Subject: Forming mandrel for our tray formers

Hello,

We build corrugated tray formers for fruit and vegetable packers, and need an adjustable forming mandrel: the tool on the ram that pushes a flat blank through the die while the walls fold up round it. Our customers run several tray sizes and don't want to store a mandrel for each. We expect to sell 100 a year, as a middle-priced part of the machine.

It should suit trays from 370 to 415 mm long and 292 to 355 mm wide inside; the smallest width belongs to the standard 400 x 300 tray. End walls are up to 180 mm high and glued corner posts up to 230 mm. The end pressers may sit up to 8 mm either side of centre. Sizes change once or twice a week, and one person should manage it in half an hour.

The ram is a flat steel bar, 50 h7 wide and 20 thick, with a square end. Two M10 screws pass through its thickness, 26 mm apart and 18 mm above the end. Please stay under 420 mm high and 12 kg.

Forming takes about 1 kN, and a jam can put all of that up to 70 mm off the ram's axis. The pressers push with 50 N, at worst right at the bottom of a corner, which should move no more than 1 mm. Once set, the parts under the tray's floor should lie within 1 mm of one plane, and the corner diagonals should agree within 1 mm. A blank weighs up to 0.3 kg. The ram makes up to 2,400 strokes an hour, each about 400 mm, at 5 to 35 °C, among board dust and hot-melt glue. The tool gets wiped down wet.

We have an ordinary machine shop with turning, milling, welding and sheet work, and suppliers for castings, extrusions, mouldings, printed parts, heat treatment and coatings.

Regards,
Purchasing, tray machines

## Design

## What the tray asks of the tool

The tool has to push the floor, square four corners, back the glued joints and back the two end walls. Everything must stay inside the tray. I work to these cases:

- **Forming:** 1 kN upwards. I check each side for 500 N and each fingertip for 250 N.
- **Jam:** 1 kN under the base, 70 mm off the ram's axis.
- **Pressers:** 50 N sideways at the bottom of a corner or jaw.
- **Reversal:** a 400 mm stroke in 1.5 s gives about 0.2 × (2π/1.5)² = 3.5 m/s². On 10.3 kg that is 36 N, and the 0.3 kg blank adds 1 N, so reversals matter for loosening screws more than for strength.

## One frame for all the trays

| Choice | Alternative | Why it loses |
|---|---|---|
| Open frame with four corner fingers | Solid plastic block for each size | At 413 x 353 x 230 mm, polyethylene weighs about 32 kg, and each tray needs its own |
| Slides set by hand | Air cylinders or motors | Two changes a week don't repay them, and their lines would flex 2,400 times an hour |
| Fingers hung from arms above the walls | Arms near the floor | Four more clamps would lie down in the tray, among the feet; high ones can be reached over its walls |
| Aluminium frame | Steel frame | About 8 kg of aluminium would become 24 kg |

A cross-shaped base carries a side assembly on each long side and a jaw at each end. Each side has two posts, and each post holds a sliding arm with a finger. The long hanging finger costs stiffness, which the last section counts.

## Standing on the ram

The centre block has a notch 50.05 mm wide and 20 mm deep. Its flanks and floor locate the bar, whose end stands on the base. The M10 threads sit 18 mm above that face. A jam's 70 N·m therefore pulls 70,000/18 = 3.9 kN, shared by two screws.

The base is 240 x 292 x 12 mm. A 4 mm pocket lightens it but runs under half the ram's end, leaving at least 50 x 10 mm in contact: 1,000/500 = 2 MPa. For the jam I count only a strip 62 mm wide and 8 mm thick, with a 60 mm lever from the block's front edge: 60,000/661 = 91 MPa. 6061-T6 yields at about 240 MPa.

## Following the width and the length

| Setting | Nominal reach | Held by | Push against it |
|---|---|---|---|
| Width over strips | 290 to 367 mm | two M8 clamps a side | 100 N a side |
| Length over fingers | 357 to 423 mm | one M8 clamp an arm | 50 N |
| Length over jaws | 355 to 425 mm | one M8 clamp an end | 50 N |
| Jaw centring | ±10 mm | one M8 clamp a jaw | small |

At 18 N·m a greased M8 clamps with about 18/(0.19 × 0.008) = 12 kN. With friction of 0.15 it holds 1.8 kN.

**Width.** A tongue under each side bracket runs in a base groove with 0.05 mm nominal play. At the widest setting 30 mm is engaged, so a fingertip can stand 0.05/30 × 211 = 0.35 mm out. The foot is also weakest there, as its clamp is only 10.5 mm from the toe. With 500 N on one side, each screw sees 250 × 94/10.5 = 2.2 kN from lifting. If one fingertip takes its 250 N alone, it also tips the bracket about its far edge, which adds 250 × 253 × 63/(63² + 21²) = 0.9 kN at the nearer screw; together they stay well under the preload.

**Length.** Each arm slides in a 40 mm channel, with 44 mm engaged at the longest setting. At the shortest, facing arms stop 1 mm apart, which limits their length to 173 mm.

**Jaws.** They range 1 mm beyond the fingers at each end. Their floor lips slide into a rebate under the base's tips when the tray is short. A key in a cross groove lets each jaw shift sideways to meet its presser.

## What touches the board

The fingers are 34 x 34 x 5 mm angle. Stainless strips, 260 mm high and 3 mm thick, lie on their side faces and back the corner posts. The posts stand flush with the fingers, so the strips keep the side walls 3 mm clear of them. The jaws are 204 mm high, each with two bars against the end wall. All countersunk heads lie at least 0.2 mm below their faces, so none scores the board.

## Making a hundred a year

This volume doesn't repay casting or extrusion tools, so pieces come from stock.

| Pieces | Material | Process and what it asks |
|---|---|---|
| Base plate | 6061-T6 | Milled and anodised; grooves and dowel holes in one set-up |
| Centre block | 6061-T6 | Milled and hard anodised; notch and threads cut together |
| Side brackets | 6061-T6 | Milled from block, one to a side; both post seats cut in one set-up |
| Posts | 6061-T6 | Milled in one with holder and gusset; cutter radii in the corners |
| Arms, jaw bars | 6061-T6 | Milled, hard anodised |
| Fingers | 6061-T6 | Sawn from 40 x 40 x 5 angle; toes and seat milled |
| Pads, jaw keys | 6061-T6 | Milled to thickness |
| End brackets | 6061-T6 | Sliced from heavy angle, milled all over |
| Strips | stainless 304 | Laser cut, countersunk, PTFE coated against glue |
| Jaw plates | stainless 304 | Laser cut, bent at 5 mm inside radius, then drilled |

A welded holder loses because the heat would pull a channel that needs 0.05 mm play out of square. It would have to be milled afterwards anyway.

**Bought parts.** There are 12 M8 clamp screws on wedge-lock washer pairs, 16 wire inserts, two dowels and the fixing screws. Inserts go into every thread that is undone to set the tool. Screws fitted once carry a locking patch. The tool has no cable or hose.

## Putting it together and changing size

1. Fit the inserts; dowel the centre block to the base and screw it from below.
2. Screw two posts to each side bracket, and clamp both sides to the base.
3. Build the jaws, clamp them to their brackets, and clamp those to the base.
4. Screw strip, pad and arm to each finger, then clamp the arms in their holders.
5. Set the tool with a gauge, check the diagonals, tighten, and bolt it to the locked ram.

A size change uses the 12 clamp screws, all with one 6 mm hex key. On narrow trays, a spare insert under each side slot takes a second screw. A worn strip comes off by three screws.

## Against the brief

| Target | Verdict |
|---|---|
| Trays 370–415 x 292–355 mm | Met, with up to 1 mm clearance a side |
| End walls 180, corner posts 230 mm | Met: jaws 204, strips 260 mm |
| Pressers 8 mm off centre | Met: 10 mm |
| Ram bar 50 h7 and its two screws | Met: 0.035 to 0.09 mm play; cooling to 5 °C takes about 0.01 mm |
| 420 mm high | Met: 370 mm |
| 12 kg | About 10.3 kg by estimate; to be weighed |
| 1 kN, and the jam | Base, ram screws and side clamps hold by calculation; the slotted side feet, which also twist, and the jaws are to be tested |
| Corner moves 1 mm at 50 N | About 0.6 mm across the tool and 0.5 mm along it before joints and brackets give; to be tested |
| Floor parts within 1 mm | Not shown: at the longest setting, fingertips can be out by 0.25 mm from sizes, 0.09/44 × 173 = 0.35 mm from arm play and 0.16/106 × 190 = 0.29 mm from post play, about 0.9 mm in all; squareness of post and channel comes on top and must be worked out and toleranced before release; jaw lips to be tested |
| Diagonals within 1 mm | To be tested; the guides alone don't ensure it, so gauge each setting |
| Half-hour change; 2,400 strokes an hour; dust, glue and wet wiping | To be tested |
| Middle price | Not costed |

The hanging finger sets the sizes of all that carries it. With 27 mm angle, arms 16 mm thick and posts 21 mm thick all the way up, a 50 N push across the tool would move the corner about 1.4 mm at the longest setting. So the angle is 34 mm wide, the arms are 23 mm thick, and the posts thicken to 30 mm above their brackets, for about 1.1 kg more. Finger bending then gives 0.2 mm, arm twist 0.2 mm, post bending 0.1 mm and post twist 0.1 mm. That is about 0.6 mm, and leaves 0.4 mm for the joints and brackets. I haven't calculated their share, so the push must be tried on the first tool before release.

Each side has one bracket, 84 mm wide, for both its posts. A pair of narrower ones would start from smaller blocks, but would cost two dowels and a fit on each side.

design.py (build123d, millimetres) builds the pieces and their assembly, and ends with product, the parts list, where each made piece names the folder of its shop programs. Its other words: bodies: what moves as one, the first standing still; joints: a tree, each at 0 in the pose drawn; stops: copies that meet at the end of a range; order: each copy with the way it comes from, and how far; show: about six seconds of the product at work; stands: false if it is held, hung or bolted down; mounted: what a wall, door or bench holds; part_of: the larger machine; carries: the load of its use; yearly: how many are made in a year; spec: the ratings, loads, sizes and flows of such a product; tools: tool points with their payload; tolerances: datums, sizes and fits that matter, by piece.

FILE: design.py
"""Adjustable forming mandrel of a corrugated tray former.

The host's ram drives it through a die, and the tray folds up round it: the base pushes the floor,
the fingers and their strips square the corners and back the glue joints, and the jaws, once set flush with the fingers,
back the end walls. The posts run one strip's thickness clear of the side walls. It is set to size by hand.
x runs across the tool, y along the arms, z up the fingers.
"""
import math

from build123d import *


# Size over the fingers, as drawn
LENGTH, WIDTH, HEIGHT = 390, 284, 370

# Holes and fits
INSERT_D, INSERT_L = 9.6, 8  # wire insert DIN 8140 for M8, in every thread that is undone to set the tool
INSERT_SET = 0.3  # below the face
CLEAR = {4: 4.5, 5: 5.5, 6: 6.6, 8: 9}  # ISO 273, medium
PITCH = {4: 0.7, 5: 0.8, 6: 1, 8: 1.25, INSERT_D: 1.25, 10: 1.5}
TAP_DRILL = {4: 3.3, 5: 4.2, 6: 5, 8: 6.8, INSERT_D: 8.4, 10: 8.5}
DRILL_RUN, DRILL_ANGLE = 3, 140  # pitches drilled past a blind thread
SUNK_HEAD = {5: 10, 6: 13.44, 8: 17.92}  # the cone at the head's top: DIN 965 M5, whose low head suits 3 mm sheet, and ISO 10642
HEAD_SET = 0.2  # countersunk heads lie below the face, so that none scores the board
SINK = {d: head + 2 * HEAD_SET for d, head in SUNK_HEAD.items()}
SLOT_W = CLEAR[8]
SLOT_PLAY = (SLOT_W - 8) / 2
CLOSE_PLAY, PLAY = 0.05, 0.1  # of side tongues, arms and ram, which aim the fingers; of end tongues, jaw keys and the posts' seats
CLOSE_BAND, GUIDE_BAND = 0.015, 0.02  # plus or minus, on the side tongues and the ram's notch; on the other flanks of those fits
LEVEL_BAND = 0.05  # plus or minus, on each size that brings a fingertip level with the base's underside
LEAD_IN = 0.5
WASHER_D, WASHER_BORE, WASHER_T = 16.6, 8.7, 2  # wedge-lock pair for M8, the wide kind for slots

# Base plate
BASE_T, BASE_EDGE = 12, 1
SIDE_REACH, SIDE_HALF, SIDE_TAPER = 120, 47, (16, 6)
END_REACH, END_HALF, END_TAPER = 146, 31, (18, 11)
WAIST_R, TAPER_R = 50, 20
POCKET_W, POCKET_FRONT, POCKET_R = 60, -62, 10
POCKET_BACK, POCKET_DEPTH = 0, 4
SIDE_CLAMP_X, CLAMP_PITCH = 100, 18
END_CLAMP_Y = 121
GROOVE_DEPTH, GROOVE_R, TONGUE_H = 2.5, 4.5, 2  # guides under the feet
SIDE_GROOVE_W, SIDE_GROOVE_X = 12, 46
END_GROOVE_W, END_GROOVE_Y, END_GROOVE_BAND = 14, 71.5, 0.025
REBATE_L, REBATE_DEPTH = 11, 5  # under each end's tip: the jaw's lip slides in here for short trays

# Centre block: the host's ram, a flat bar 50 h7 x 20, is located by the notch's flanks and floor, and its end stands on the base
BLOCK_W, BLOCK_D, BLOCK_H = 87, 52, 39
RAM_W, NOTCH_D = 50, 20
RAM_PITCH, RAM_Z, RAM_THREAD = 26, 18, 20  # two M10 threads
BLOCK_SCREW_X, BLOCK_SCREW_Y, BLOCK_THREAD = 36, (3, 33), 16
BLOCK_DOWEL_Y = 18
DOWEL_D, DOWEL_L, DOWEL_DEPTH = 5, 12, 6.3  # ISO 2338 m6, shut in between two blind holes
DOWEL_SLIP = 5.1  # a pin sits in 5 H7, and the second piece slips over it
DOWEL_POSITION = 0.04
DOWEL_DRILL, DOWEL_RUN = 4.8, 1

# Post, with the arm's holder and its gusset. A weld under the holder would crack and pull the channel out of square,
# so the three are milled in one from stress-relieved bar
POST_T, POST_W, POST_H, POST_BEVEL, POST_GAP = 21, 26, 265, 10, 16
POST_BACK, POST_BACK_Z = 9, 120  # the post is thicker inwards from here up, clear of the bracket's wall, against bending and twist
POST_SCREW_Z = (40, 93)
HOLDER_L, HOLDER_H, HOLDER_CLAMP = 70, 52, 47
HOLDER_STEP = 0.5  # the holder is set back from the post's three finished faces
CHANNEL_H, CHANNEL_D = 40, 10
GUSSET_H, GUSSET_T = 33, 6
GUSSET_R, HOLDER_R = 6.5, 4.5  # where gusset and holder meet the post
BEVEL_STOP = 11  # the post's bevel runs out in a cone about a point so far under the holder

# Side bracket
FOOT_T, BRACKET_H = 10, 106
SIDE_W, SIDE_FOOT_L, SIDE_WALL_T, SIDE_ROOT_R = 42, 72, 11, 7
SEAT_DEPTH, SIDE_BEVEL, SIDE_TOE_BEVEL = 2, 7, 6
RIB_T, RIB_L, RIB_H, RIB_TOP = 5, 57, 100, 6  # RIB_T and SIDE_W are measured from the bracket's middle
RIB_R = 2.5  # where the rib meets foot and wall
SIDE_SLOT_L, RELIEF_D = 38.5, 22
SIDE_TONGUE_END = -4  # the tongue runs from the toe to here

# Arm, finger and strip
ARM_L, ARM_H, ARM_T, ARM_STEP = 173, 42, 23, 87
ARM_SLOT = (119, 152)  # from the outer end
ARM_END_PITCH = 26
ARM_END_THREAD, ARM_SINK_DEPTH = 13, 4
ARM_STEP_R = 5  # the step runs out in the cutter's radius
LEG, LEG_T, LEG_BEVEL = 34, 5, 2.5  # trimmed from stock angle
NOSE_R = 1  # on the tip that enters the die
PAD_W, PAD_H, PAD_BEVEL = 28, 62, 1
ARM_SEAT = 0.5  # milled into the end leg, for the arm's end and the pad's edge
ARM_SEAT_R = 4.5  # the seat runs out in the cutter's radius
STRIP_W, STRIP_H, STRIP_T, STRIP_R = 34, 260, 3, 1
STRIP_PITCH, STRIP_SCREW = 116, 13

# End bracket
END_FACE_Y, END_W, END_FOOT_L, END_WALL_T, END_ROOT_R = 163, 40, 94, 10, 10
END_BEVEL, END_EDGE = 3, 1.5
END_SLOT_OUT = 31.5
END_SLOT_IN = 66.5  # the jaw follows the fingers over their whole range, with 1 to spare each way
END_TONGUE, END_TONGUE_R = (12, 79), 5  # from the heel
KEY_Z, KEY_H, KEY_T, KEY_DEPTH, KEY_SLOT_L = 92, 34, 11, 2, 20
KEY_SCREW_PITCH = 22

# Jaw
JAW_W, JAW_H, JAW_T, LIP_L, LIP_TAPER = 52, 204, 4, 29, (10, 11)
JAW_BEND_R = 5  # the lip is bent, not square
BAR_W, BAR_T, BAR_BEVEL, BAR_SCREW_END = 12, 12, 1, 12
BAR_BORE_D, BAR_DRAIN_D, BAR_DRAIN_Y = 8, 2, 6
BAR_BORE_DEPTH = 8

# Places that follow from the sizes
SEAT_X = WIDTH / 2 - POST_T
POST_Y = POST_GAP / 2
CLAMP_Y = POST_Y + POST_W / 2
ARM_Z = POST_H + HOLDER_H / 2
HOLDER_WALL = POST_T - CHANNEL_D
ARM_X = WIDTH / 2 - HOLDER_WALL
ARM_SEAT_Y = LEG_T - ARM_SEAT
ARM_Y = LENGTH / 2 - ARM_SEAT_Y
ARM_SIDE_SCREW = PAD_W / 2
SLIDE_H = CHANNEL_H - CLOSE_PLAY
PAD_T = HOLDER_WALL - LEG_T
ARM_SEAT_H = PAD_H + 2 * ARM_SEAT_R
SIDE_WALL_X = SEAT_DEPTH - SIDE_WALL_T
SIDE_TOE_X = SEAT_DEPTH - SIDE_FOOT_L
SIDE_SLOT = (SIDE_CLAMP_X - SEAT_X - SIDE_SLOT_L, SIDE_CLAMP_X - SEAT_X)
SIDE_TONGUE_W = (SIDE_GROOVE_W - CLOSE_PLAY) / 2
END_TONGUE_W = END_GROOVE_W - PLAY
NOTCH_W = RAM_W + CLOSE_PLAY
KEY_Y = END_FACE_Y - KEY_DEPTH
JAW_Y = KEY_Y + KEY_T + JAW_T
BAR_X = (JAW_W - BAR_W) / 2
BLOCK_FRONT = -NOTCH_D / 2

SIGNS = (1, -1)
BLOCK_SCREWS = [(s * BLOCK_SCREW_X, y) for s in SIGNS for y in BLOCK_SCREW_Y]
BLOCK_DOWELS = [(s * BLOCK_SCREW_X, BLOCK_DOWEL_Y) for s in SIGNS]
RAM_SCREWS = [(s * RAM_PITCH / 2, RAM_Z) for s in SIGNS]
SIDE_INSERTS = [(s * (SIDE_CLAMP_X - k * CLAMP_PITCH), t * CLAMP_Y) for k in (0, 1) for s in SIGNS for t in SIGNS]
END_INSERTS = [(0, s * END_CLAMP_Y) for s in SIGNS]
STRIP_SCREW_Z = [STRIP_H / 2 + k * STRIP_PITCH for k in (-1, 0, 1)]
ARM_END_Z = [s * ARM_END_PITCH / 2 for s in SIGNS]
KEY_SCREW_Z = [s * KEY_SCREW_PITCH / 2 for s in SIGNS]
BAR_SCREW_Z = (BAR_SCREW_END, JAW_H - BAR_SCREW_END)

MIN, MID, MAX = Align.MIN, Align.CENTER, Align.MAX


def base_corners():
    """The cross, anticlockwise: x, y and the radius of each corner."""
    quarter = [(SIDE_REACH, SIDE_HALF - SIDE_TAPER[1], 0), (SIDE_REACH - SIDE_TAPER[0], SIDE_HALF, TAPER_R), (END_HALF, SIDE_HALF, WAIST_R),
               (END_HALF, END_REACH - END_TAPER[0], 0), (END_HALF - END_TAPER[1], END_REACH, 0)]
    half = quarter + [(-x, y, r) for x, y, r in reversed(quarter)]
    return half + [(-x, -y, r) for x, y, r in half]


def rib_edge():
    """The rib's free edge, from the foot to the wall: x, z and the radius of each corner."""
    return [(SIDE_WALL_X - RIB_L, FOOT_T, RIB_R), (SIDE_WALL_X - RIB_TOP, RIB_H, 0), (SIDE_WALL_X, RIB_H, RIB_R)]


def post_corners():
    """Post, gusset and holder, anticlockwise: y, z and the radius of each corner."""
    top = POST_H + HOLDER_H
    return [(0, 0, 0), (POST_W, 0, 0), (POST_W, POST_H - GUSSET_H, GUSSET_R), (HOLDER_L, POST_H, 0), (HOLDER_L, top, 0), (0, top, 0)]


def bevelled(width, height, bevel):
    """A rectangle about the origin with its four corners cut."""
    u, v = width / 2, height / 2
    half = [(u, bevel - v), (u, v - bevel), (u - bevel, v), (bevel - u, v)]
    return half + [(-a, -b) for a, b in half]


def face_at(origin, normal):
    """The plane of a hole's mouth; normal points out of the metal."""
    return Plane(origin, z_dir=normal)


def blind_hole(d, depth, core=None, extra=0.0, mouth=0.0):
    """What a blind hole takes away below z = 0: thread or reamed seat, the drill's run beyond it, and its point."""
    core = core or d
    point = core / 2 / math.tan(math.radians(DRILL_ANGLE / 2))
    steps = [(d / 2 + mouth, 0), (d / 2, -mouth)] if mouth else [(d / 2, 0)]
    steps += [(d / 2, -depth), (core / 2, -depth), (core / 2, -depth - extra), (0, -depth - extra - point), (0, 0)]
    with BuildPart(mode=Mode.PRIVATE) as hole:
        with BuildSketch(Plane.XZ) as section:
            Polygon(*steps, align=None)
        revolve(section.sketch, Axis.Z)
    return hole.part


def tapped(d, depth):
    return blind_hole(d, depth, TAP_DRILL[d], DRILL_RUN * PITCH[d])


def dowel_hole(d):
    return blind_hole(d, DOWEL_DEPTH, DOWEL_DRILL, DOWEL_RUN, LEAD_IN)


def make_base_plate():
    seat = dowel_hole(DOWEL_D)
    with BuildPart() as base:
        with BuildSketch() as outline:
            Polygon(*[c[:2] for c in base_corners()], align=None)
            for x, y, r in base_corners():
                if r:
                    fillet(outline.vertices().sort_by_distance((x, y, 0))[0], r)
        extrude(amount=BASE_T)
        chamfer(base.edges().group_by(Axis.Z)[-1], BASE_EDGE)
        with PolarLocations(END_REACH - REBATE_L, 2, 90):  # room for the jaws' lips
            Box(REBATE_L, 2 * END_HALF, REBATE_DEPTH, align=(MIN, MID, MIN), mode=Mode.SUBTRACT)
        top = Plane.XY.offset(BASE_T)
        with BuildSketch(top):  # lightening pocket; it ends under the centre block
            with Locations((0, POCKET_FRONT)):
                RectangleRounded(POCKET_W, POCKET_BACK - POCKET_FRONT, POCKET_R, align=(MID, MIN))
        extrude(amount=-POCKET_DEPTH, mode=Mode.SUBTRACT)
        with BuildSketch(top):  # guide grooves, open at the tips
            with PolarLocations(SIDE_GROOVE_X, 2):
                RectangleRounded(SIDE_REACH, SIDE_GROOVE_W, GROOVE_R, align=(MIN, MID))
            with PolarLocations(END_GROOVE_Y, 2, 90):
                RectangleRounded(END_REACH, END_GROOVE_W, GROOVE_R, align=(MIN, MID))
        extrude(amount=-GROOVE_DEPTH, mode=Mode.SUBTRACT)
        with Locations(*SIDE_INSERTS, *END_INSERTS):
            Hole(INSERT_D / 2)
        with Locations(*[(x, y, BASE_T) for x, y in BLOCK_DOWELS]):
            add(seat, mode=Mode.SUBTRACT)
        with Locations(*[face_at((x, y, 0), (0, 0, -1)) for x, y in BLOCK_SCREWS]):
            CounterSinkHole(CLEAR[8] / 2, SINK[8] / 2, counter_sink_angle=90)
    return base.part


def make_centre_block():
    thread, seat, ram_thread = tapped(8, BLOCK_THREAD), dowel_hole(DOWEL_SLIP), tapped(10, RAM_THREAD)
    with BuildPart() as block:
        with BuildSketch():
            with Locations((0, BLOCK_FRONT)):
                Rectangle(BLOCK_W, BLOCK_D, align=(MID, MIN))
                Rectangle(NOTCH_W, NOTCH_D, align=(MID, MIN), mode=Mode.SUBTRACT)
        extrude(amount=BLOCK_H)
        chamfer(block.edges().filter_by(Axis.Z).group_by(Axis.Y)[0].sort_by(Axis.X)[1:3], LEAD_IN)
        with Locations(*[face_at((x, y, 0), (0, 0, -1)) for x, y in BLOCK_SCREWS]):
            add(thread, mode=Mode.SUBTRACT)
        with Locations(*[face_at((x, y, 0), (0, 0, -1)) for x, y in BLOCK_DOWELS]):
            add(seat, mode=Mode.SUBTRACT)
        with Locations(*[face_at((x, BLOCK_FRONT + NOTCH_D, z), (0, -1, 0)) for x, z in RAM_SCREWS]):
            add(ram_thread, mode=Mode.SUBTRACT)
    return block.part


def make_side_bracket():
    """Origin: on the posts' seats, midway between them, under the foot. One half is drawn, then mirrored."""
    with BuildPart() as bracket:
        with BuildSketch(Plane.XZ) as section:
            Polygon((SIDE_TOE_X, 0), (SEAT_DEPTH, 0), (SEAT_DEPTH, BRACKET_H), (SIDE_WALL_X, BRACKET_H), (SIDE_WALL_X, FOOT_T), (SIDE_TOE_X, FOOT_T), align=None)
            fillet(section.vertices().sort_by_distance((SIDE_WALL_X, FOOT_T, 0))[0], SIDE_ROOT_R)
        extrude(amount=-SIDE_W)
        for which, bevel in ((-1, SIDE_BEVEL), (0, SIDE_TOE_BEVEL)):  # heel and toe, on the open side
            chamfer(bracket.edges().filter_by(Axis.Z).group_by(Axis.Y)[-1].sort_by(Axis.X)[which], bevel)
        with BuildSketch(Plane.XZ) as rib:
            Polygon((SIDE_TOE_X, 0), (0, 0), (0, BRACKET_H), (SIDE_WALL_X, BRACKET_H), *[c[:2] for c in reversed(rib_edge())], (SIDE_TOE_X, FOOT_T), align=None)
            fillet([rib.vertices().sort_by_distance((x, z, 0))[0] for x, z, r in rib_edge() if r], RIB_R)
        extrude(amount=RIB_T, dir=(0, 1, 0))
        with Locations((SIDE_TOE_X, 0, 0)):  # half of the guide tongue
            Box(SIDE_TONGUE_END - SIDE_TOE_X, SIDE_TONGUE_W, TONGUE_H, align=(MIN, MIN, MAX))
        chamfer(bracket.edges().filter_by(Axis.X).group_by(Axis.Z)[0].sort_by(Axis.Y)[-1], LEAD_IN)
        with Locations((0, CLAMP_Y, 0)):  # the post's seat
            Box(SEAT_DEPTH, POST_W + PLAY, BRACKET_H, align=(MIN, MID, MIN), mode=Mode.SUBTRACT)
        chamfer(bracket.edges().filter_by(Axis.Z).group_by(Axis.X)[-1].sort_by(Axis.Y)[1:3], LEAD_IN)
        with BuildSketch():
            with Locations((sum(SIDE_SLOT) / 2, CLAMP_Y)):
                SlotCenterToCenter(SIDE_SLOT_L, SLOT_W)
        extrude(amount=FOOT_T, mode=Mode.SUBTRACT)
        with Locations((SIDE_SLOT[1], CLAMP_Y, FOOT_T)):  # room for the washer
            Cylinder(RELIEF_D / 2, SIDE_ROOT_R, align=(MID, MID, MIN), mode=Mode.SUBTRACT)
        low, high = (face_at((SIDE_WALL_X, CLAMP_Y, z - BASE_T), (-1, 0, 0)) for z in POST_SCREW_Z)
        with Locations(low):
            CounterSinkHole(CLEAR[8] / 2, SINK[8] / 2, SIDE_WALL_T, 90)
        with Locations(high):
            Hole(CLEAR[8] / 2, SIDE_WALL_T)
        mirror(bracket.part, Plane.XZ)
    return bracket.part


def make_post_right():
    """Origin: the lower corner between the outer face and the gap."""
    bevel_end = POST_H - BEVEL_STOP
    with BuildPart() as post:
        with BuildSketch(Plane.YZ) as outline:
            Polygon(*[c[:2] for c in post_corners()], align=None)
            fillet(outline.vertices().sort_by_distance((POST_W, POST_H - GUSSET_H, 0))[0], GUSSET_R)
            with Locations((HOLDER_STEP, POST_H - HOLDER_R)):
                RectangleRounded(HOLDER_L, 2 * HOLDER_H, HOLDER_R, align=(MAX, MIN), mode=Mode.SUBTRACT)
        extrude(amount=-POST_T)
        for face, depth in ((0, -POST_BEVEL), (-POST_T, POST_T - POST_BEVEL - GUSSET_T)):  # both sides of the gusset
            with BuildSketch(Plane.YZ.offset(face)):
                with Locations((POST_W, POST_H)):
                    RectangleRounded(HOLDER_L, 2 * GUSSET_H, HOLDER_R, align=(MIN, MAX))
            extrude(amount=depth, mode=Mode.SUBTRACT)
        with BuildSketch():  # the long bevel
            Polygon((-POST_BEVEL, POST_W), (0, POST_W - POST_BEVEL), (0, POST_W + POST_BEVEL), align=None)
        extrude(amount=bevel_end, dir=(0, 0, 1), mode=Mode.SUBTRACT)
        with Locations(Plane((0, POST_W, bevel_end), x_dir=(0, 0, -1), z_dir=(-1, 0, 0))):
            Cone(POST_BEVEL, 0, POST_BEVEL, align=(MID, MID, MIN), mode=Mode.SUBTRACT)
        with Locations((-HOLDER_STEP, 0, POST_H), (-POST_T, 0, POST_H)):
            Box(HOLDER_STEP, HOLDER_L, HOLDER_H, align=(MIN, MIN, MIN), mode=Mode.SUBTRACT)
        with Locations((-POST_T, 0, ARM_Z)):  # the arm's channel
            Box(CHANNEL_D, HOLDER_L, CHANNEL_H, align=(MIN, MIN, MID), mode=Mode.SUBTRACT)
        lips = post.edges().filter_by(Axis.Y).filter_by_position(Axis.Z, ARM_Z - CHANNEL_H / 2 - 1, ARM_Z + CHANNEL_H / 2 + 1)
        chamfer(lips.group_by(Axis.X)[0], LEAD_IN)
        with Locations((-POST_T, 0, POST_BACK_Z)):  # the thicker back, between bracket and holder
            Box(POST_BACK, POST_W, POST_H - HOLDER_R - POST_BACK_Z, align=(MAX, MIN, MIN))
        with Locations(face_at((0, HOLDER_CLAMP, ARM_Z), (1, 0, 0))):
            Hole(INSERT_D / 2)
        with Locations(*[face_at((0, POST_W / 2, z), (1, 0, 0)) for z in POST_SCREW_Z]):
            Hole(8 / 2)
    return post.part


def make_post_left():
    return mirror(make_post_right(), Plane.XZ)


def make_arm():
    """Origin: the middle of the outer end's edge on the side that slides."""
    thread = tapped(5, ARM_END_THREAD)
    with BuildPart() as arm:
        with BuildSketch(Plane.YZ):
            Rectangle(ARM_L, ARM_H, align=(MAX, MID))
            with Locations(*[(-ARM_STEP, s * (SLIDE_H + ARM_H) / 2) for s in SIGNS]):  # flanks that run in the holder
                RectangleRounded(ARM_L, ARM_H, ARM_STEP_R, align=(MAX, MID), mode=Mode.SUBTRACT)
            with Locations((-sum(ARM_SLOT) / 2, 0)):
                SlotCenterToCenter(ARM_SLOT[1] - ARM_SLOT[0], SLOT_W, mode=Mode.SUBTRACT)
        extrude(amount=-ARM_T)
        with Locations(face_at((-ARM_T, -ARM_SIDE_SCREW, 0), (-1, 0, 0))):
            CounterSinkHole(CLEAR[6] / 2, SUNK_HEAD[6] / 2 + ARM_SINK_DEPTH, counter_sink_angle=90)
        with Locations(*[face_at((-ARM_T / 2, 0, z), (0, 1, 0)) for z in ARM_END_Z]):
            add(thread, mode=Mode.SUBTRACT)
    return arm.part


def make_finger_right():
    """Origin: the angle's outer corner, at the tip. The end leg runs along x, the side leg along y."""
    with BuildPart() as finger:
        with BuildSketch() as section:
            Rectangle(LEG, LEG_T, align=(MIN, MIN))
            Rectangle(LEG_T, LEG, align=(MIN, MIN))
            chamfer([section.vertices().sort_by_distance(toe)[0] for toe in ((LEG, LEG_T, 0), (LEG_T, LEG, 0))], LEG_BEVEL)
        extrude(amount=HEIGHT)
        fillet(finger.edges().filter_by(Axis.X).sort_by_distance((LEG / 2, 0, 0))[0], NOSE_R)
        with BuildSketch(Plane.YZ.offset(LEG_T)):  # the seat for arm and pad
            with Locations((ARM_SEAT_Y, ARM_Z)):
                RectangleRounded(LEG, ARM_SEAT_H, ARM_SEAT_R, align=(MIN, MID))
        extrude(amount=LEG, mode=Mode.SUBTRACT)
        with Locations(*[face_at((0, STRIP_SCREW, z), (-1, 0, 0)) for z in STRIP_SCREW_Z]):
            Hole(5 / 2, LEG_T)
        with Locations(face_at((0, ARM_SEAT_Y + ARM_SIDE_SCREW, ARM_Z), (-1, 0, 0))):  # M6, for five turns of thread in the leg
            Hole(6 / 2, LEG_T)
        with Locations(*[face_at((HOLDER_WALL + ARM_T / 2, 0, ARM_Z + z), (0, -1, 0)) for z in ARM_END_Z]):
            CounterSinkHole(CLEAR[5] / 2, SINK[5] / 2, LEG_T, 90)
    return finger.part


def make_finger_left():
    return mirror(make_finger_right(), Plane.XZ)


def make_finger_pad():
    """Packs the arm off the finger's side leg. It fits any way round, and its edge in the seat keeps it from turning."""
    with BuildPart() as pad:
        with BuildSketch():
            Polygon(*bevelled(PAD_W, PAD_H, PAD_BEVEL), align=None)
        extrude(amount=PAD_T / 2, both=True)
        chamfer(pad.edges().group_by(Axis.Z)[0] + pad.edges().group_by(Axis.Z)[-1], LEAD_IN)
        Hole(CLEAR[6] / 2)
    return pad.part


def make_finger_strip():
    """Lies flat, working face up, with the edge at the tray's corner on x = 0."""
    with BuildPart() as strip:
        with BuildSketch():
            RectangleRounded(STRIP_W, STRIP_H, STRIP_R, align=(MAX, MID))
        extrude(amount=STRIP_T)
        with Locations((-STRIP_SCREW, 0, STRIP_T)):
            with GridLocations(0, STRIP_PITCH, 1, 3):
                CounterSinkHole(CLEAR[5] / 2, SINK[5] / 2, counter_sink_angle=90)
    return strip.part


def make_end_bracket():
    """Origin: the middle of the heel; the foot runs along y."""
    with BuildPart() as bracket:
        with BuildSketch(Plane.YZ) as section:
            Rectangle(END_FOOT_L, FOOT_T, align=(MIN, MIN))
            Rectangle(END_WALL_T, BRACKET_H, align=(MIN, MIN))
            fillet(section.vertices().sort_by_distance((END_WALL_T, FOOT_T, 0))[0], END_ROOT_R)
            chamfer(section.vertices().sort_by_distance((END_WALL_T, BRACKET_H, 0))[0], END_EDGE)
            with Locations((0, KEY_Z - BASE_T)):  # cross groove for the jaw key
                Rectangle(KEY_DEPTH, KEY_H, align=(MIN, MID), mode=Mode.SUBTRACT)
        extrude(amount=END_W / 2, both=True)
        with BuildSketch(Plane.XZ):  # the wall's top corners
            with Locations(*[(s * END_W / 2, BRACKET_H) for s in SIGNS]):
                RegularPolygon(END_BEVEL, 4)
        extrude(amount=-END_WALL_T, mode=Mode.SUBTRACT)
        chamfer(bracket.edges().filter_by(Axis.Z).group_by(Axis.Y)[-1], END_BEVEL)
        with BuildSketch():  # guide tongue
            with Locations((0, sum(END_TONGUE) / 2)):
                RectangleRounded(END_TONGUE_W, END_TONGUE[1] - END_TONGUE[0], END_TONGUE_R)
        extrude(amount=-TONGUE_H)
        chamfer(bracket.edges().group_by(Axis.Z)[0], LEAD_IN)
        with BuildSketch(Plane.XY.offset(FOOT_T)):
            with Locations((0, (END_SLOT_IN + END_SLOT_OUT) / 2)):
                SlotCenterToCenter(END_SLOT_IN - END_SLOT_OUT, SLOT_W, rotation=90)
        extrude(amount=-FOOT_T - TONGUE_H, mode=Mode.SUBTRACT)
        with BuildSketch(Plane.XZ):
            with Locations((0, KEY_Z - BASE_T)):
                SlotCenterToCenter(KEY_SLOT_L, SLOT_W)
        extrude(amount=-END_WALL_T, mode=Mode.SUBTRACT)
    return bracket.part


def make_jaw_key():
    """Lies on the face that runs in the bracket's groove."""
    with BuildPart() as key:
        with BuildSketch():
            Polygon(*bevelled(END_W, KEY_H - PLAY, END_BEVEL), align=None)
        extrude(amount=KEY_T)
        chamfer(key.edges().group_by(Axis.Z)[0], LEAD_IN)
        Hole(INSERT_D / 2)
        with Locations(*[(0, y) for y in KEY_SCREW_Z]):
            Hole(5 / 2)
    return key.part


def make_jaw_plate():
    """Origin: under the middle of the outer face. The lip carries the tray's floor beyond the base."""
    with BuildPart() as plate:
        with BuildSketch(Plane.YZ) as section:
            Rectangle(JAW_T, JAW_H, align=(MAX, MIN))
            Rectangle(LIP_L, JAW_T, align=(MAX, MIN))
            fillet(section.vertices().sort_by_distance((0, 0, 0))[0], JAW_BEND_R + JAW_T)
            fillet(section.vertices().sort_by_distance((-JAW_T, JAW_T, 0))[0], JAW_BEND_R)
        extrude(amount=JAW_W / 2, both=True)
        with BuildSketch():
            for s in SIGNS:
                Polygon((s * JAW_W / 2, -LIP_L), (s * JAW_W / 2, LIP_TAPER[1] - LIP_L), (s * (JAW_W / 2 - LIP_TAPER[0]), -LIP_L), align=None)
        extrude(amount=JAW_T, dir=(0, 0, 1), mode=Mode.SUBTRACT)
        with Locations(*[face_at((s * BAR_X, 0, z), (0, 1, 0)) for s in SIGNS for z in BAR_SCREW_Z]):
            Hole(4 / 2, JAW_T)
        with Locations(*[face_at((0, 0, KEY_Z + z), (0, 1, 0)) for z in KEY_SCREW_Z]):
            CounterSinkHole(CLEAR[5] / 2, SINK[5] / 2, JAW_T, 90)
    return plate.part


def make_jaw_bar():
    """Origin: the middle of the lower edge that lies on the jaw plate."""
    with BuildPart() as bar:
        Box(BAR_W, BAR_T, JAW_H, align=(MID, MIN, MIN))
        chamfer(bar.edges().group_by(Axis.Y)[-1], BAR_BEVEL)
        with Locations(*[face_at((0, BAR_T, z), (0, 1, 0)) for z in BAR_SCREW_Z]):
            CounterBoreHole(CLEAR[4] / 2, BAR_BORE_D / 2, BAR_BORE_DEPTH)
        with Locations(*[face_at((0, BAR_DRAIN_Y, z), (1, 0, 0)) for z in BAR_SCREW_Z]):  # drain the counterbores
            Hole(BAR_DRAIN_D / 2)
    return bar.part


# Standard parts
HEX_KEY = {"cap": {4: 3, 8: 6}, "sunk": {5: 4, 6: 4, 8: 5}, "button": {8: 5}}  # the M5 heads take a T25 star key
CAP_HEAD = {4: 7, 8: 13}
SUNK_RIM = {**SUNK_HEAD, 5: 9.2}
BUTTON_D, BUTTON_H = 14, 4.4


def make_screw(kind, d, length):
    r, tip = d / 2, d / 10
    top = {"cap": d, "sunk": 0, "button": BUTTON_H}[kind]
    with BuildPart() as screw:
        with BuildSketch(Plane.XZ):
            with BuildLine():
                shank = [(0, top), (0, -length), (r - tip, -length), (r, tip - length)]
                if kind == "cap":
                    rim = CAP_HEAD[d] / 2
                    Polyline(*shank, (r, 0), (rim, 0), (rim, top - tip), (rim - tip, top), close=True)
                elif kind == "sunk":
                    cone, rim = SUNK_HEAD[d] / 2, SUNK_RIM[d] / 2
                    Polyline(*shank, (r, r - cone), *[(rim, rim - cone)] * (rim < cone), (rim, 0), close=True)
                else:
                    Polyline((0.8 * r, top), *shank, (r, 0), (BUTTON_D / 2, 0), (BUTTON_D / 2, tip))
                    RadiusArc((BUTTON_D / 2, tip), (0.8 * r, top), -d)
            make_face()
        revolve(axis=Axis.Z)
        with BuildSketch(Plane.XY.offset(top)):
            RegularPolygon(HEX_KEY[kind][d] / 2, 6, major_radius=False)
        extrude(amount=-(0.55 if kind == "cap" else 0.3) * d, mode=Mode.SUBTRACT)
    return screw.part


def make_ring(outside, bore, height):
    with BuildPart() as ring:
        Cylinder(outside / 2, height, align=(MID, MID, MIN))
        Hole(bore / 2)
    return ring.part


def make_dowel():
    with BuildPart() as dowel:
        Cylinder(DOWEL_D / 2, DOWEL_L, align=(MID, MID, MIN))
        chamfer(dowel.edges().filter_by(GeomType.CIRCLE), LEAD_IN)
    return dowel.part


def at(point, normal):
    """Sets a standard part on a face, with its +z along the normal."""
    return face_at(point, normal).location


# The four corners, in the order of their copies; the left-hand pieces stand at the odd places.
CORNERS = [(1, 1), (1, -1), (-1, -1), (-1, 1)]
HALF_TURNS = [Rot(0, 0, 0), Rot(0, 0, 180)]


def corners(x, y, z):
    """Places of a piece that is turned over to serve both hands."""
    return [turn * Pos(x, s * y, z) * Rot(90 - 90 * s, 0, 0) for turn in HALF_TURNS for s in SIGNS]


def in_corners(point, normal):
    return [at((a * point[0], b * point[1], point[2]), (a * normal[0], b * normal[1], normal[2])) for a, b in CORNERS]


def at_ends(point, normal):
    return [turn * at(point, normal) for turn in HALF_TURNS]

UP, DOWN, OUT, IN, END_OUT, END_IN = (0, 0, 1), (0, 0, -1), (1, 0, 0), (-1, 0, 0), (0, 1, 0), (0, -1, 0)

if __name__ == "__main__":
    side_bracket = make_side_bracket()
    post_right, post_left, pad = make_post_right(), make_post_left(), make_finger_pad()
    arm, finger_right, finger_left, strip = make_arm(), make_finger_right(), make_finger_left(), make_finger_strip()
    end_bracket, key, jaw_plate, bar = make_end_bracket(), make_jaw_key(), make_jaw_plate(), make_jaw_bar()
    washer, insert, dowel = make_ring(WASHER_D, WASHER_BORE, WASHER_T), make_ring(INSERT_D, 8, INSERT_L), make_dowel()
    foot_screw, arm_screw, jaw_screw = (make_screw("cap", 8, length) for length in (22, 35, 20))
    sunk_m8, button_m8, bar_screw = make_screw("sunk", 8, 25), make_screw("button", 8, 25), make_screw("cap", 4, 8)
    strip_screw, key_screw, finger_screw = (make_screw("sunk", 5, length) for length in (8, 12, 16))
    pad_screw = make_screw("sunk", 6, 30)

    outward = Plane.YZ.location  # stands a flat piece upright, facing +x
    foot_top = BASE_T + FOOT_T
    foot_clamps = in_corners((SIDE_CLAMP_X, CLAMP_Y, foot_top), UP) + at_ends((0, END_CLAMP_Y, foot_top), UP)
    arm_clamps = in_corners((ARM_X - ARM_T, POST_Y + HOLDER_CLAMP, ARM_Z), IN)
    jaw_clamps = at_ends((0, END_FACE_Y - END_WALL_T, KEY_Z), END_IN)
    on_washer, sunk_in = Pos(0, 0, WASHER_T), Pos(0, 0, -HEAD_SET)
    under_face = Pos(0, 0, -INSERT_L - INSERT_SET)
    insert_places = [Pos(x, y, BASE_T) for x, y in SIDE_INSERTS] + [Pos(x, y, BASE_T - GROOVE_DEPTH) for x, y in END_INSERTS]
    insert_places += at_ends((0, KEY_Y, KEY_Z), END_IN) + in_corners((ARM_X, POST_Y + HOLDER_CLAMP, ARM_Z), IN)

    assembly = Compound(children=[
        Pos(0, 0, 0) * make_base_plate(),  # Base plate-1
        Pos(0, 0, BASE_T) * make_centre_block(),  # Centre block-1
        *[turn * Pos(SEAT_X, 0, BASE_T) * side_bracket for turn in HALF_TURNS],  # Side bracket
        *[turn * Pos(WIDTH / 2, POST_Y, 0) * post_right for turn in HALF_TURNS],  # Post right
        *[turn * Pos(WIDTH / 2, -POST_Y, 0) * post_left for turn in HALF_TURNS],  # Post left
        *[place * arm for place in corners(ARM_X, ARM_Y, ARM_Z)],  # Arm
        *[turn * Pos(WIDTH / 2, LENGTH / 2, 0) * Rot(0, 0, 180) * finger_right for turn in HALF_TURNS],  # Finger right
        *[turn * Pos(WIDTH / 2, -LENGTH / 2, 0) * Rot(0, 0, 180) * finger_left for turn in HALF_TURNS],  # Finger left
        *[place * outward * pad for place in corners(ARM_X + PAD_T / 2, ARM_Y - ARM_SIDE_SCREW, ARM_Z)],  # Finger pad
        *[place * outward * strip for place in corners(WIDTH / 2, LENGTH / 2, STRIP_H / 2)],  # Finger strip
        *[turn * Pos(0, END_FACE_Y, BASE_T) * Rot(0, 0, 180) * end_bracket for turn in HALF_TURNS],  # End bracket
        *[turn * Pos(0, KEY_Y, KEY_Z) * Rot(-90, 0, 0) * key for turn in HALF_TURNS],  # Jaw key
        *[turn * Pos(0, JAW_Y, 0) * jaw_plate for turn in HALF_TURNS],  # Jaw plate
        *[turn * Pos(s * BAR_X, JAW_Y, 0) * bar for turn in HALF_TURNS for s in SIGNS],  # Jaw bar
        *[place * under_face * insert for place in insert_places],  # Thread insert
        *[place * washer for place in foot_clamps + arm_clamps + jaw_clamps],  # Clamp washer
        *[place * on_washer * foot_screw for place in foot_clamps],  # Foot clamp screw
        *[place * on_washer * arm_screw for place in arm_clamps],  # Arm clamp screw
        *[place * on_washer * jaw_screw for place in jaw_clamps],  # Jaw clamp screw
        *[Pos(x, y, BASE_T - DOWEL_L / 2) * dowel for x, y in BLOCK_DOWELS],  # Block dowel
        *[at((x, y, 0), DOWN) * sunk_in * sunk_m8 for x, y in BLOCK_SCREWS],  # Block screw
        *[place * sunk_in * sunk_m8 for place in in_corners((SEAT_X + SIDE_WALL_X, CLAMP_Y, POST_SCREW_Z[0]), IN)],  # Lower post screw
        *[place * button_m8 for place in in_corners((SEAT_X + SIDE_WALL_X, CLAMP_Y, POST_SCREW_Z[1]), IN)],  # Upper post screw
        *[place * pad_screw for place in in_corners((ARM_X - ARM_T + ARM_SINK_DEPTH, ARM_Y - ARM_SIDE_SCREW, ARM_Z), IN)],  # Pad screw
        *[place * sunk_in * finger_screw for z in ARM_END_Z for place in in_corners((ARM_X - ARM_T / 2, LENGTH / 2, ARM_Z + z), END_OUT)],  # Finger screw
        *[place * sunk_in * strip_screw for z in STRIP_SCREW_Z for place in in_corners((WIDTH / 2 + STRIP_T, LENGTH / 2 - STRIP_SCREW, z), OUT)],  # Strip screw
        *[place * sunk_in * key_screw for z in KEY_SCREW_Z for place in at_ends((0, JAW_Y, KEY_Z + z), END_OUT)],  # Key screw
        *[place * bar_screw for z in BAR_SCREW_Z for s in SIGNS for place in at_ends((s * BAR_X, JAW_Y + BAR_T - BAR_BORE_DEPTH, z), END_OUT)],  # Bar screw
    ])

ALLOY, STAINLESS = "aluminium 6061-T6", "stainless steel 304"
CLEAR_ANODISED, HARD_ANODISED = "anodised aluminium", "#858290 anodised aluminium"


def made(name, material=ALLOY, finish=CLEAR_ANODISED):
    return {name: {"folder": name.lower().replace(" ", "_"), "material": material, "finish": finish}}


def bought(name, size):
    return {name: {"bought": size, "finish": "stainless steel"}}


def locked(name, size):
    """A screw that is fitted once, with a locking patch: the tool reverses up to 4,800 times an hour."""
    return bought(name, f"{size}, thread lock")


def sunk_m5(name, length):
    thread = {"male": True, "d": 5, "pitch": PITCH[5], "from": [0, 0, (5 - SUNK_HEAD[5]) / 2], "to": [0, 0, -length]}
    return {name: {"bought": f"countersunk star-drive screw DIN 965 M5x{length}, thread lock", "material": STAINLESS, "finish": "stainless steel", "threads": [thread]}}


def copies(name, *numbers):
    return [f"{name}-{n}" for n in numbers]


def handed(name, corner):
    """The copy of a mirrored pair that stands at that corner."""
    return f"{name} {('right', 'left')[corner % 2]}-{corner // 2 + 1}"


SIDES, ENDS = ("right", "left"), ("back", "front")
CORNER_NAMES = ("back right", "front right", "front left", "back left")

bodies, joints, stops, order = {"frame": []}, [], [], []


def slide(name, on, moves, point, axis, ends, clamp, between):
    """A slide that is set by hand: clamp holds it, and each pair of between meets at one end."""
    joints.append({"name": name, "type": "slide", "on": on, "moves": moves, "at": list(point), "axis": list(axis), "range": list(ends), "holds_by": clamp})
    stops.extend({"joint": name, "at": end, "between": pair} for end, pair in zip(ends, between))


def put(names, way=None, travel=30):
    return {"put": names, "from": list(way), "travel": travel} if way else {"put": names}


# The base with the ram's block
bodies["frame"] = ["Base plate-1", "Centre block-1"]
order += [put(["Base plate-1"]), put(copies("Thread insert", *range(1, 11)), UP), put(copies("Block dowel", 1, 2), UP),
          put(["Centre block-1"], UP), put(copies("Block screw", 1, 2, 3, 4), DOWN)]

# Each side: a bracket and two posts
for side, name in enumerate(SIDES):
    a, pair, body = SIGNS[side], (2 * side, 2 * side + 1), f"{name} side"
    numbers = [c + 1 for c in pair]
    bracket = f"Side bracket-{side + 1}"
    posts, inserts = [handed("Post", c) for c in pair], copies("Thread insert", *[n + 12 for n in numbers])
    screws = copies("Lower post screw", *numbers) + copies("Upper post screw", *numbers)
    bodies[body] = [bracket] + posts + inserts + screws + copies("Arm clamp screw", *numbers) + copies("Clamp washer", *[n + 6 for n in numbers])
    order += [{"group": f"post {n}", "steps": [put([post]), put([insert_copy], (-a, 0, 0))]} for n, post, insert_copy in zip(numbers, posts, inserts)]
    uprights = [put([f"@post {n}"], (a, 0, 0)) for n in numbers]
    order += [{"group": body, "steps": [put([bracket]), *uprights, put(screws, (-a, 0, 0))]},
              put([f"@{body}"], UP, 60), {"put": copies("Clamp washer", *numbers), "path": [[0, 0, 20], [-25 * a, 0, 0], [0, 0, 320]]},
              put(copies("Foot clamp screw", *numbers), UP, 320)]
    slide(f"width {name}", "frame", body, (a * SIDE_CLAMP_X, 0, BASE_T), (a, 0, 0), (-SLOT_PLAY, SIDE_SLOT_L + SLOT_PLAY),
          [f"Clamp washer-{numbers[0]}", bracket], [[bracket, f"Foot clamp screw-{numbers[0]}"]] * 2)

# Each end: a bracket, and a jaw that is centred on it
end_clamp = END_FACE_Y - END_CLAMP_Y
for end, name in enumerate(ENDS):
    b, n = SIGNS[end], end + 1
    bracket, key_copy, plate = f"End bracket-{n}", f"Jaw key-{n}", f"Jaw plate-{n}"
    bars, insert_copy = copies("Jaw bar", 2 * n - 1, 2 * n), f"Thread insert-{n + 10}"
    key_screws, bar_screws = copies("Key screw", n, n + 2), copies("Bar screw", *range(n, 9, 2))
    jaw_clamp, foot_clamp = [f"Clamp washer-{n + 10}", f"Jaw clamp screw-{n}"], [f"Clamp washer-{n + 4}", f"Foot clamp screw-{n + 4}"]
    bodies[f"{name} end"] = [bracket]
    bodies[f"{name} jaw"] = [key_copy, plate, insert_copy, *bars, *key_screws, *bar_screws, *jaw_clamp]
    outside, inside = (0, b, 0), (0, -b, 0)
    order += [{"group": f"{name} jaw", "steps": [put([key_copy]), put([insert_copy], inside), put([plate], outside, 40), put(key_screws, outside), put(bars, outside), put(bar_screws, outside)]},
              {"group": f"{name} end", "steps": [put([bracket]), put([f"@{name} jaw"], outside, 40), *[put([c], inside) for c in jaw_clamp]]},
              put([f"@{name} end"], UP, 60), *[put([c], UP) for c in foot_clamp]]
    slide(f"end {name}", "frame", f"{name} end", (0, b * END_CLAMP_Y, BASE_T), outside, (END_SLOT_OUT - end_clamp - SLOT_PLAY, END_SLOT_IN - end_clamp + SLOT_PLAY),
          [foot_clamp[0], bracket], [[bracket, foot_clamp[1]]] * 2)
    slide(f"centring {name}", f"{name} end", f"{name} jaw", (0, b * KEY_Y, KEY_Z), OUT, [s * (KEY_SLOT_L / 2 + SLOT_PLAY) for s in (-1, 1)],
          [jaw_clamp[0], bracket], [[jaw_clamp[1], bracket]] * 2)

# Each corner: an arm, and a finger with its pad and strip
arm_clamp = ARM_Y - POST_Y - HOLDER_CLAMP
for c, name in enumerate(CORNER_NAMES):
    (a, b), n, body = CORNERS[c], c + 1, f"{name} arm"
    arm_copy, finger, pad_copy, strip_copy = f"Arm-{n}", handed("Finger", c), f"Finger pad-{n}", f"Finger strip-{n}"
    end_screws, strip_screws = copies("Finger screw", n, n + 4), copies("Strip screw", n, n + 4, n + 8)
    clamp = [f"Clamp washer-{n + 6}", f"Arm clamp screw-{n}"]
    bodies[body] = [arm_copy, finger, pad_copy, strip_copy, f"Pad screw-{n}", *end_screws, *strip_screws]
    outside, inside = (a, 0, 0), (-a, 0, 0)
    order += [{"group": body, "steps": [put([finger]), put([strip_copy], outside), put(strip_screws, outside), put([pad_copy], inside),
                                        put([arm_copy], inside), put([f"Pad screw-{n}"], inside, 40), put(end_screws, (0, b, 0))]},
              put([f"@{body}"], inside, 50), *[put([copy], inside, 40) for copy in clamp]]
    slide(f"length {name}", f"{SIDES[c // 2]} side", body, (a * ARM_X, b * (POST_Y + HOLDER_CLAMP), ARM_Z), (0, b, 0),
          (ARM_SLOT[0] - arm_clamp - SLOT_PLAY, ARM_SLOT[1] - arm_clamp + SLOT_PLAY), [clamp[0], arm_copy], [[arm_copy, clamp[1]]] * 2)


FORMING_FORCE, SIDE_FORCE = 1000, 50
SHORTEST, LONGEST = (end - arm_clamp for end in ARM_SLOT)
JAW_SETBACK = LENGTH / 2 - JAW_Y - BAR_T  # as drawn; for work the jaws are moved out by this
GROOVE_Z, CHANNEL_X = BASE_T - GROOVE_DEPTH / 2, -HOLDER_WALL - CHANNEL_D / 4  # where their flanks are gauged


def dowelled(point, d):
    return {"at": list(point), "d": d, "size": "H7", "position": DOWEL_POSITION}


def placed(band, *points):
    return [{"at": list(point), "place": band} for point in points]


def levelled(d, *points):
    """Holes whose screws set the height of a fingertip."""
    return [{"at": list(point), "d": d, "position": 2 * LEVEL_BAND} for point in points]


def drawing(datums, features):
    return {"general": "ISO 2768-mK", "datums": [list(point) for point in datums], "features": features}


def each(word, names, value):
    return {f"{word} {name}": value for name in names}


def tray_length(value):
    """The fingers at that setting, and the jaws flush with them."""
    return {**each("length", CORNER_NAMES, value), **each("end", ENDS, value + JAW_SETBACK)}


product = {
    "name": "Adjustable tray-forming mandrel",
    "yearly": 100,
    "part_of": "corrugated tray former",
    "stands": False,
    "mounted": ["Centre block-1"],  # on the host's ram, by the host's two M10 screws
    "pieces": {
        **made("Base plate"), **made("Centre block", finish=HARD_ANODISED),
        **made("Side bracket"), **made("Post right"), **made("Post left"),
        **made("Arm", finish=HARD_ANODISED), **made("Finger pad"),
        **made("Finger right"), **made("Finger left"), **made("Finger strip", STAINLESS, "#5f5860 ptfe paint"),
        **made("End bracket"), **made("Jaw key"), **made("Jaw plate", STAINLESS, "stainless steel"), **made("Jaw bar", finish=HARD_ANODISED),
        "Thread insert": {"bought": "wire thread insert DIN 8140 M8 x 8, dry-film lubricated", "material": STAINLESS, "finish": "stainless steel", "grams": 1,
                          "threads": [{"male": male, "d": d, "pitch": PITCH[8], "from": [0, 0, INSERT_L], "to": [0, 0, 0]} for male, d in ((True, INSERT_D), (False, 8))]},
        # The clamp screws are undone at every change of format, so their washers lock them; they take anti-seize paste and 18 N m.
        "Clamp washer": {"bought": "wedge-lock washer pair M8, wide, 8.7 x 16.6 x 2", "material": "stainless steel 316", "finish": "stainless steel", "grams": 2.4},
        **bought("Foot clamp screw", "ISO4762 M8x22"), **bought("Arm clamp screw", "ISO4762 M8x35"), **bought("Jaw clamp screw", "ISO4762 M8x20"),
        **bought("Block dowel", "ISO2338 5x12"),
        **locked("Block screw", "ISO10642 M8x25"), **locked("Lower post screw", "ISO10642 M8x25"), **locked("Upper post screw", "ISO7380 M8x25"),
        **locked("Pad screw", "ISO10642 M6x30"), **sunk_m5("Finger screw", 16), **sunk_m5("Strip screw", 8),
        **sunk_m5("Key screw", 12), **locked("Bar screw", "ISO4762 M4x8"),
    },
    "bodies": bodies,
    "joints": joints,
    "stops": stops,
    "order": order,
    "show": [
        {"move": tray_length(0), "seconds": 0.4},
        {"move": each("width", SIDES, SIDE_SLOT_L), "seconds": 1.1},
        {"move": tray_length(LONGEST), "seconds": 0.9},
        {"move": each("centring", ENDS, KEY_SLOT_L / 2), "seconds": 0.4},
        {"move": each("centring", ENDS, -KEY_SLOT_L / 2), "seconds": 0.6},
        {"move": each("centring", ENDS, 0), "seconds": 0.4},
        {"move": {**each("width", SIDES, 0), **tray_length(SHORTEST)}, "seconds": 1.5},
        {"move": tray_length(0), "seconds": 0.7},
    ],
    # Base, fingers, posts and jaws push the blank through the die together; nothing but the blank is carried.
    "carries": [{"on": ["Base plate-1", *[handed(name, c) for name in ("Finger", "Post") for c in range(4)], *copies("Jaw plate", 1, 2)],
                 "newtons": FORMING_FORCE, "way": list(UP)}],
    "tools": [{"on": "Base plate-1", "at": [0, 0, 0], "payload_kg": 0.3}],
    "spec": {
        "size": [WIDTH + 2 * STRIP_T, LENGTH, HEIGHT],
        "grams": 10300,
        "celsius": [5, 35],
        "mates": [["Centre block-1", "M10"]],
        # A jam under the base alone, and the pressers on a finger and on a jaw
        "loads": [{"on": "Base plate-1", "newtons": FORMING_FORCE, "way": list(UP), "at": [0, -END_GROOVE_Y, 0]},
                  {"on": "Finger strip-1", "newtons": SIDE_FORCE, "way": list(IN), "at": [WIDTH / 2 + STRIP_T, LENGTH / 2 - STRIP_SCREW, 0]},
                  {"on": "Finger left-1", "newtons": SIDE_FORCE, "way": list(END_OUT), "at": [WIDTH / 2 - LEG / 2, -LENGTH / 2, 0]},
                  {"on": "Jaw bar-1", "newtons": SIDE_FORCE, "way": list(END_IN), "at": [BAR_X, JAW_Y + BAR_T, 0]}],
    },
    # Each pair of dowel holes, and both flanks of a guide or tongue, are finished in one set-up.
    "tolerances": {
        "Base plate": drawing([(0, BLOCK_DOWEL_Y, BASE_T), *[(s * SIDE_CLAMP_X, -SIDE_GROOVE_W / 2, GROOVE_Z) for s in SIGNS]],
                              [dowelled((x, y, BASE_T - DOWEL_DEPTH / 2), DOWEL_D) for x, y in BLOCK_DOWELS]
                              + placed(GUIDE_BAND, *[(s * SIDE_CLAMP_X, SIDE_GROOVE_W / 2, GROOVE_Z) for s in SIGNS])
                              + placed(END_GROOVE_BAND, *[(s * END_GROOVE_W / 2, t * END_CLAMP_Y, GROOVE_Z) for s, t in CORNERS])
                              + placed(LEVEL_BAND, (0, 0, 0))),
        "Centre block": drawing([(0, BLOCK_DOWEL_Y, 0), (0, BLOCK_FRONT + NOTCH_D, RAM_Z), (-NOTCH_W / 2, 0, RAM_Z)],
                                [dowelled((x, y, DOWEL_DEPTH / 2), DOWEL_SLIP) for x, y in BLOCK_DOWELS] + placed(CLOSE_BAND, (NOTCH_W / 2, 0, RAM_Z))),
        "Side bracket": drawing([(SIDE_TOE_X / 2, SIDE_W - SIDE_BEVEL, 0), (SIDE_TOE_X / 2, -SIDE_TONGUE_W, -TONGUE_H / 2), (0, CLAMP_Y, BRACKET_H / 2)],
                                placed(CLOSE_BAND, (SIDE_TOE_X / 2, SIDE_TONGUE_W, -TONGUE_H / 2))
                                + placed(GUIDE_BAND, *[(SEAT_DEPTH / 4, s * CLAMP_Y + t * (POST_W + PLAY) / 2, BRACKET_H / 2) for s, t in CORNERS])
                                + levelled(CLEAR[8], *[(SIDE_WALL_X / 4, s * CLAMP_Y, POST_SCREW_Z[0] - BASE_T) for s in SIGNS])),
        **{f"Post {hand}": drawing([(-POST_T, s * POST_W / 2, BRACKET_H / 2), (-POST_T / 2, 0, POST_H / 2), (CHANNEL_X, s * HOLDER_L / 2, ARM_Z - CHANNEL_H / 2)],
                                   placed(GUIDE_BAND, (SEAT_DEPTH - POST_T, s * POST_W, POST_H / 2), (CHANNEL_X, s * HOLDER_L / 2, ARM_Z + CHANNEL_H / 2))
                                   + placed(LEVEL_BAND, (-HOLDER_WALL, s * HOLDER_L / 4, ARM_Z), (-POST_T / 2, s * POST_W / 2, 0))
                                   + levelled(8, (-POST_T / 2, s * POST_W / 2, POST_SCREW_Z[0])))
           for hand, s in zip(SIDES, SIGNS)},
        "Arm": drawing([(0, -ARM_STEP, 0), (-ARM_T / 2, -ARM_SLOT[0], -SLIDE_H / 2), (-ARM_T / 2, 0, 0)],
                       placed(GUIDE_BAND, (-ARM_T / 2, -ARM_SLOT[0], SLIDE_H / 2)) + levelled(CLEAR[6], (-ARM_T / 4, -ARM_SIDE_SCREW, 0))),
        **{f"Finger {hand}": drawing([(LEG_T, s * LEG / 2, ARM_Z + PAD_H / 3), (LEG / 2, s * ARM_SEAT_Y, ARM_Z), (LEG / 2, s * LEG_T / 2, 0)],
                                     levelled(6, (LEG_T / 2, s * (ARM_SEAT_Y + ARM_SIDE_SCREW), ARM_Z)))
           for hand, s in zip(SIDES, SIGNS)},
        "Finger pad": drawing([(0, PAD_H / 3, -PAD_T / 2)], placed(LEVEL_BAND, (0, PAD_H / 3, PAD_T / 2))),
        "End bracket": drawing([((END_W + END_GROOVE_W) / 4, END_FOOT_L / 2, 0)],
                               placed(GUIDE_BAND, *[(0, KEY_DEPTH / 2, KEY_Z - BASE_T + s * KEY_H / 2) for s in SIGNS],
                                      *[(s * END_TONGUE_W / 2, END_FOOT_L / 2, -TONGUE_H / 2) for s in SIGNS])),
        "Jaw key": drawing([(END_W / 3, 0, 0)], placed(GUIDE_BAND, *[(0, s * (KEY_H - PLAY) / 2, KEY_T / 2) for s in SIGNS])),
    },
}
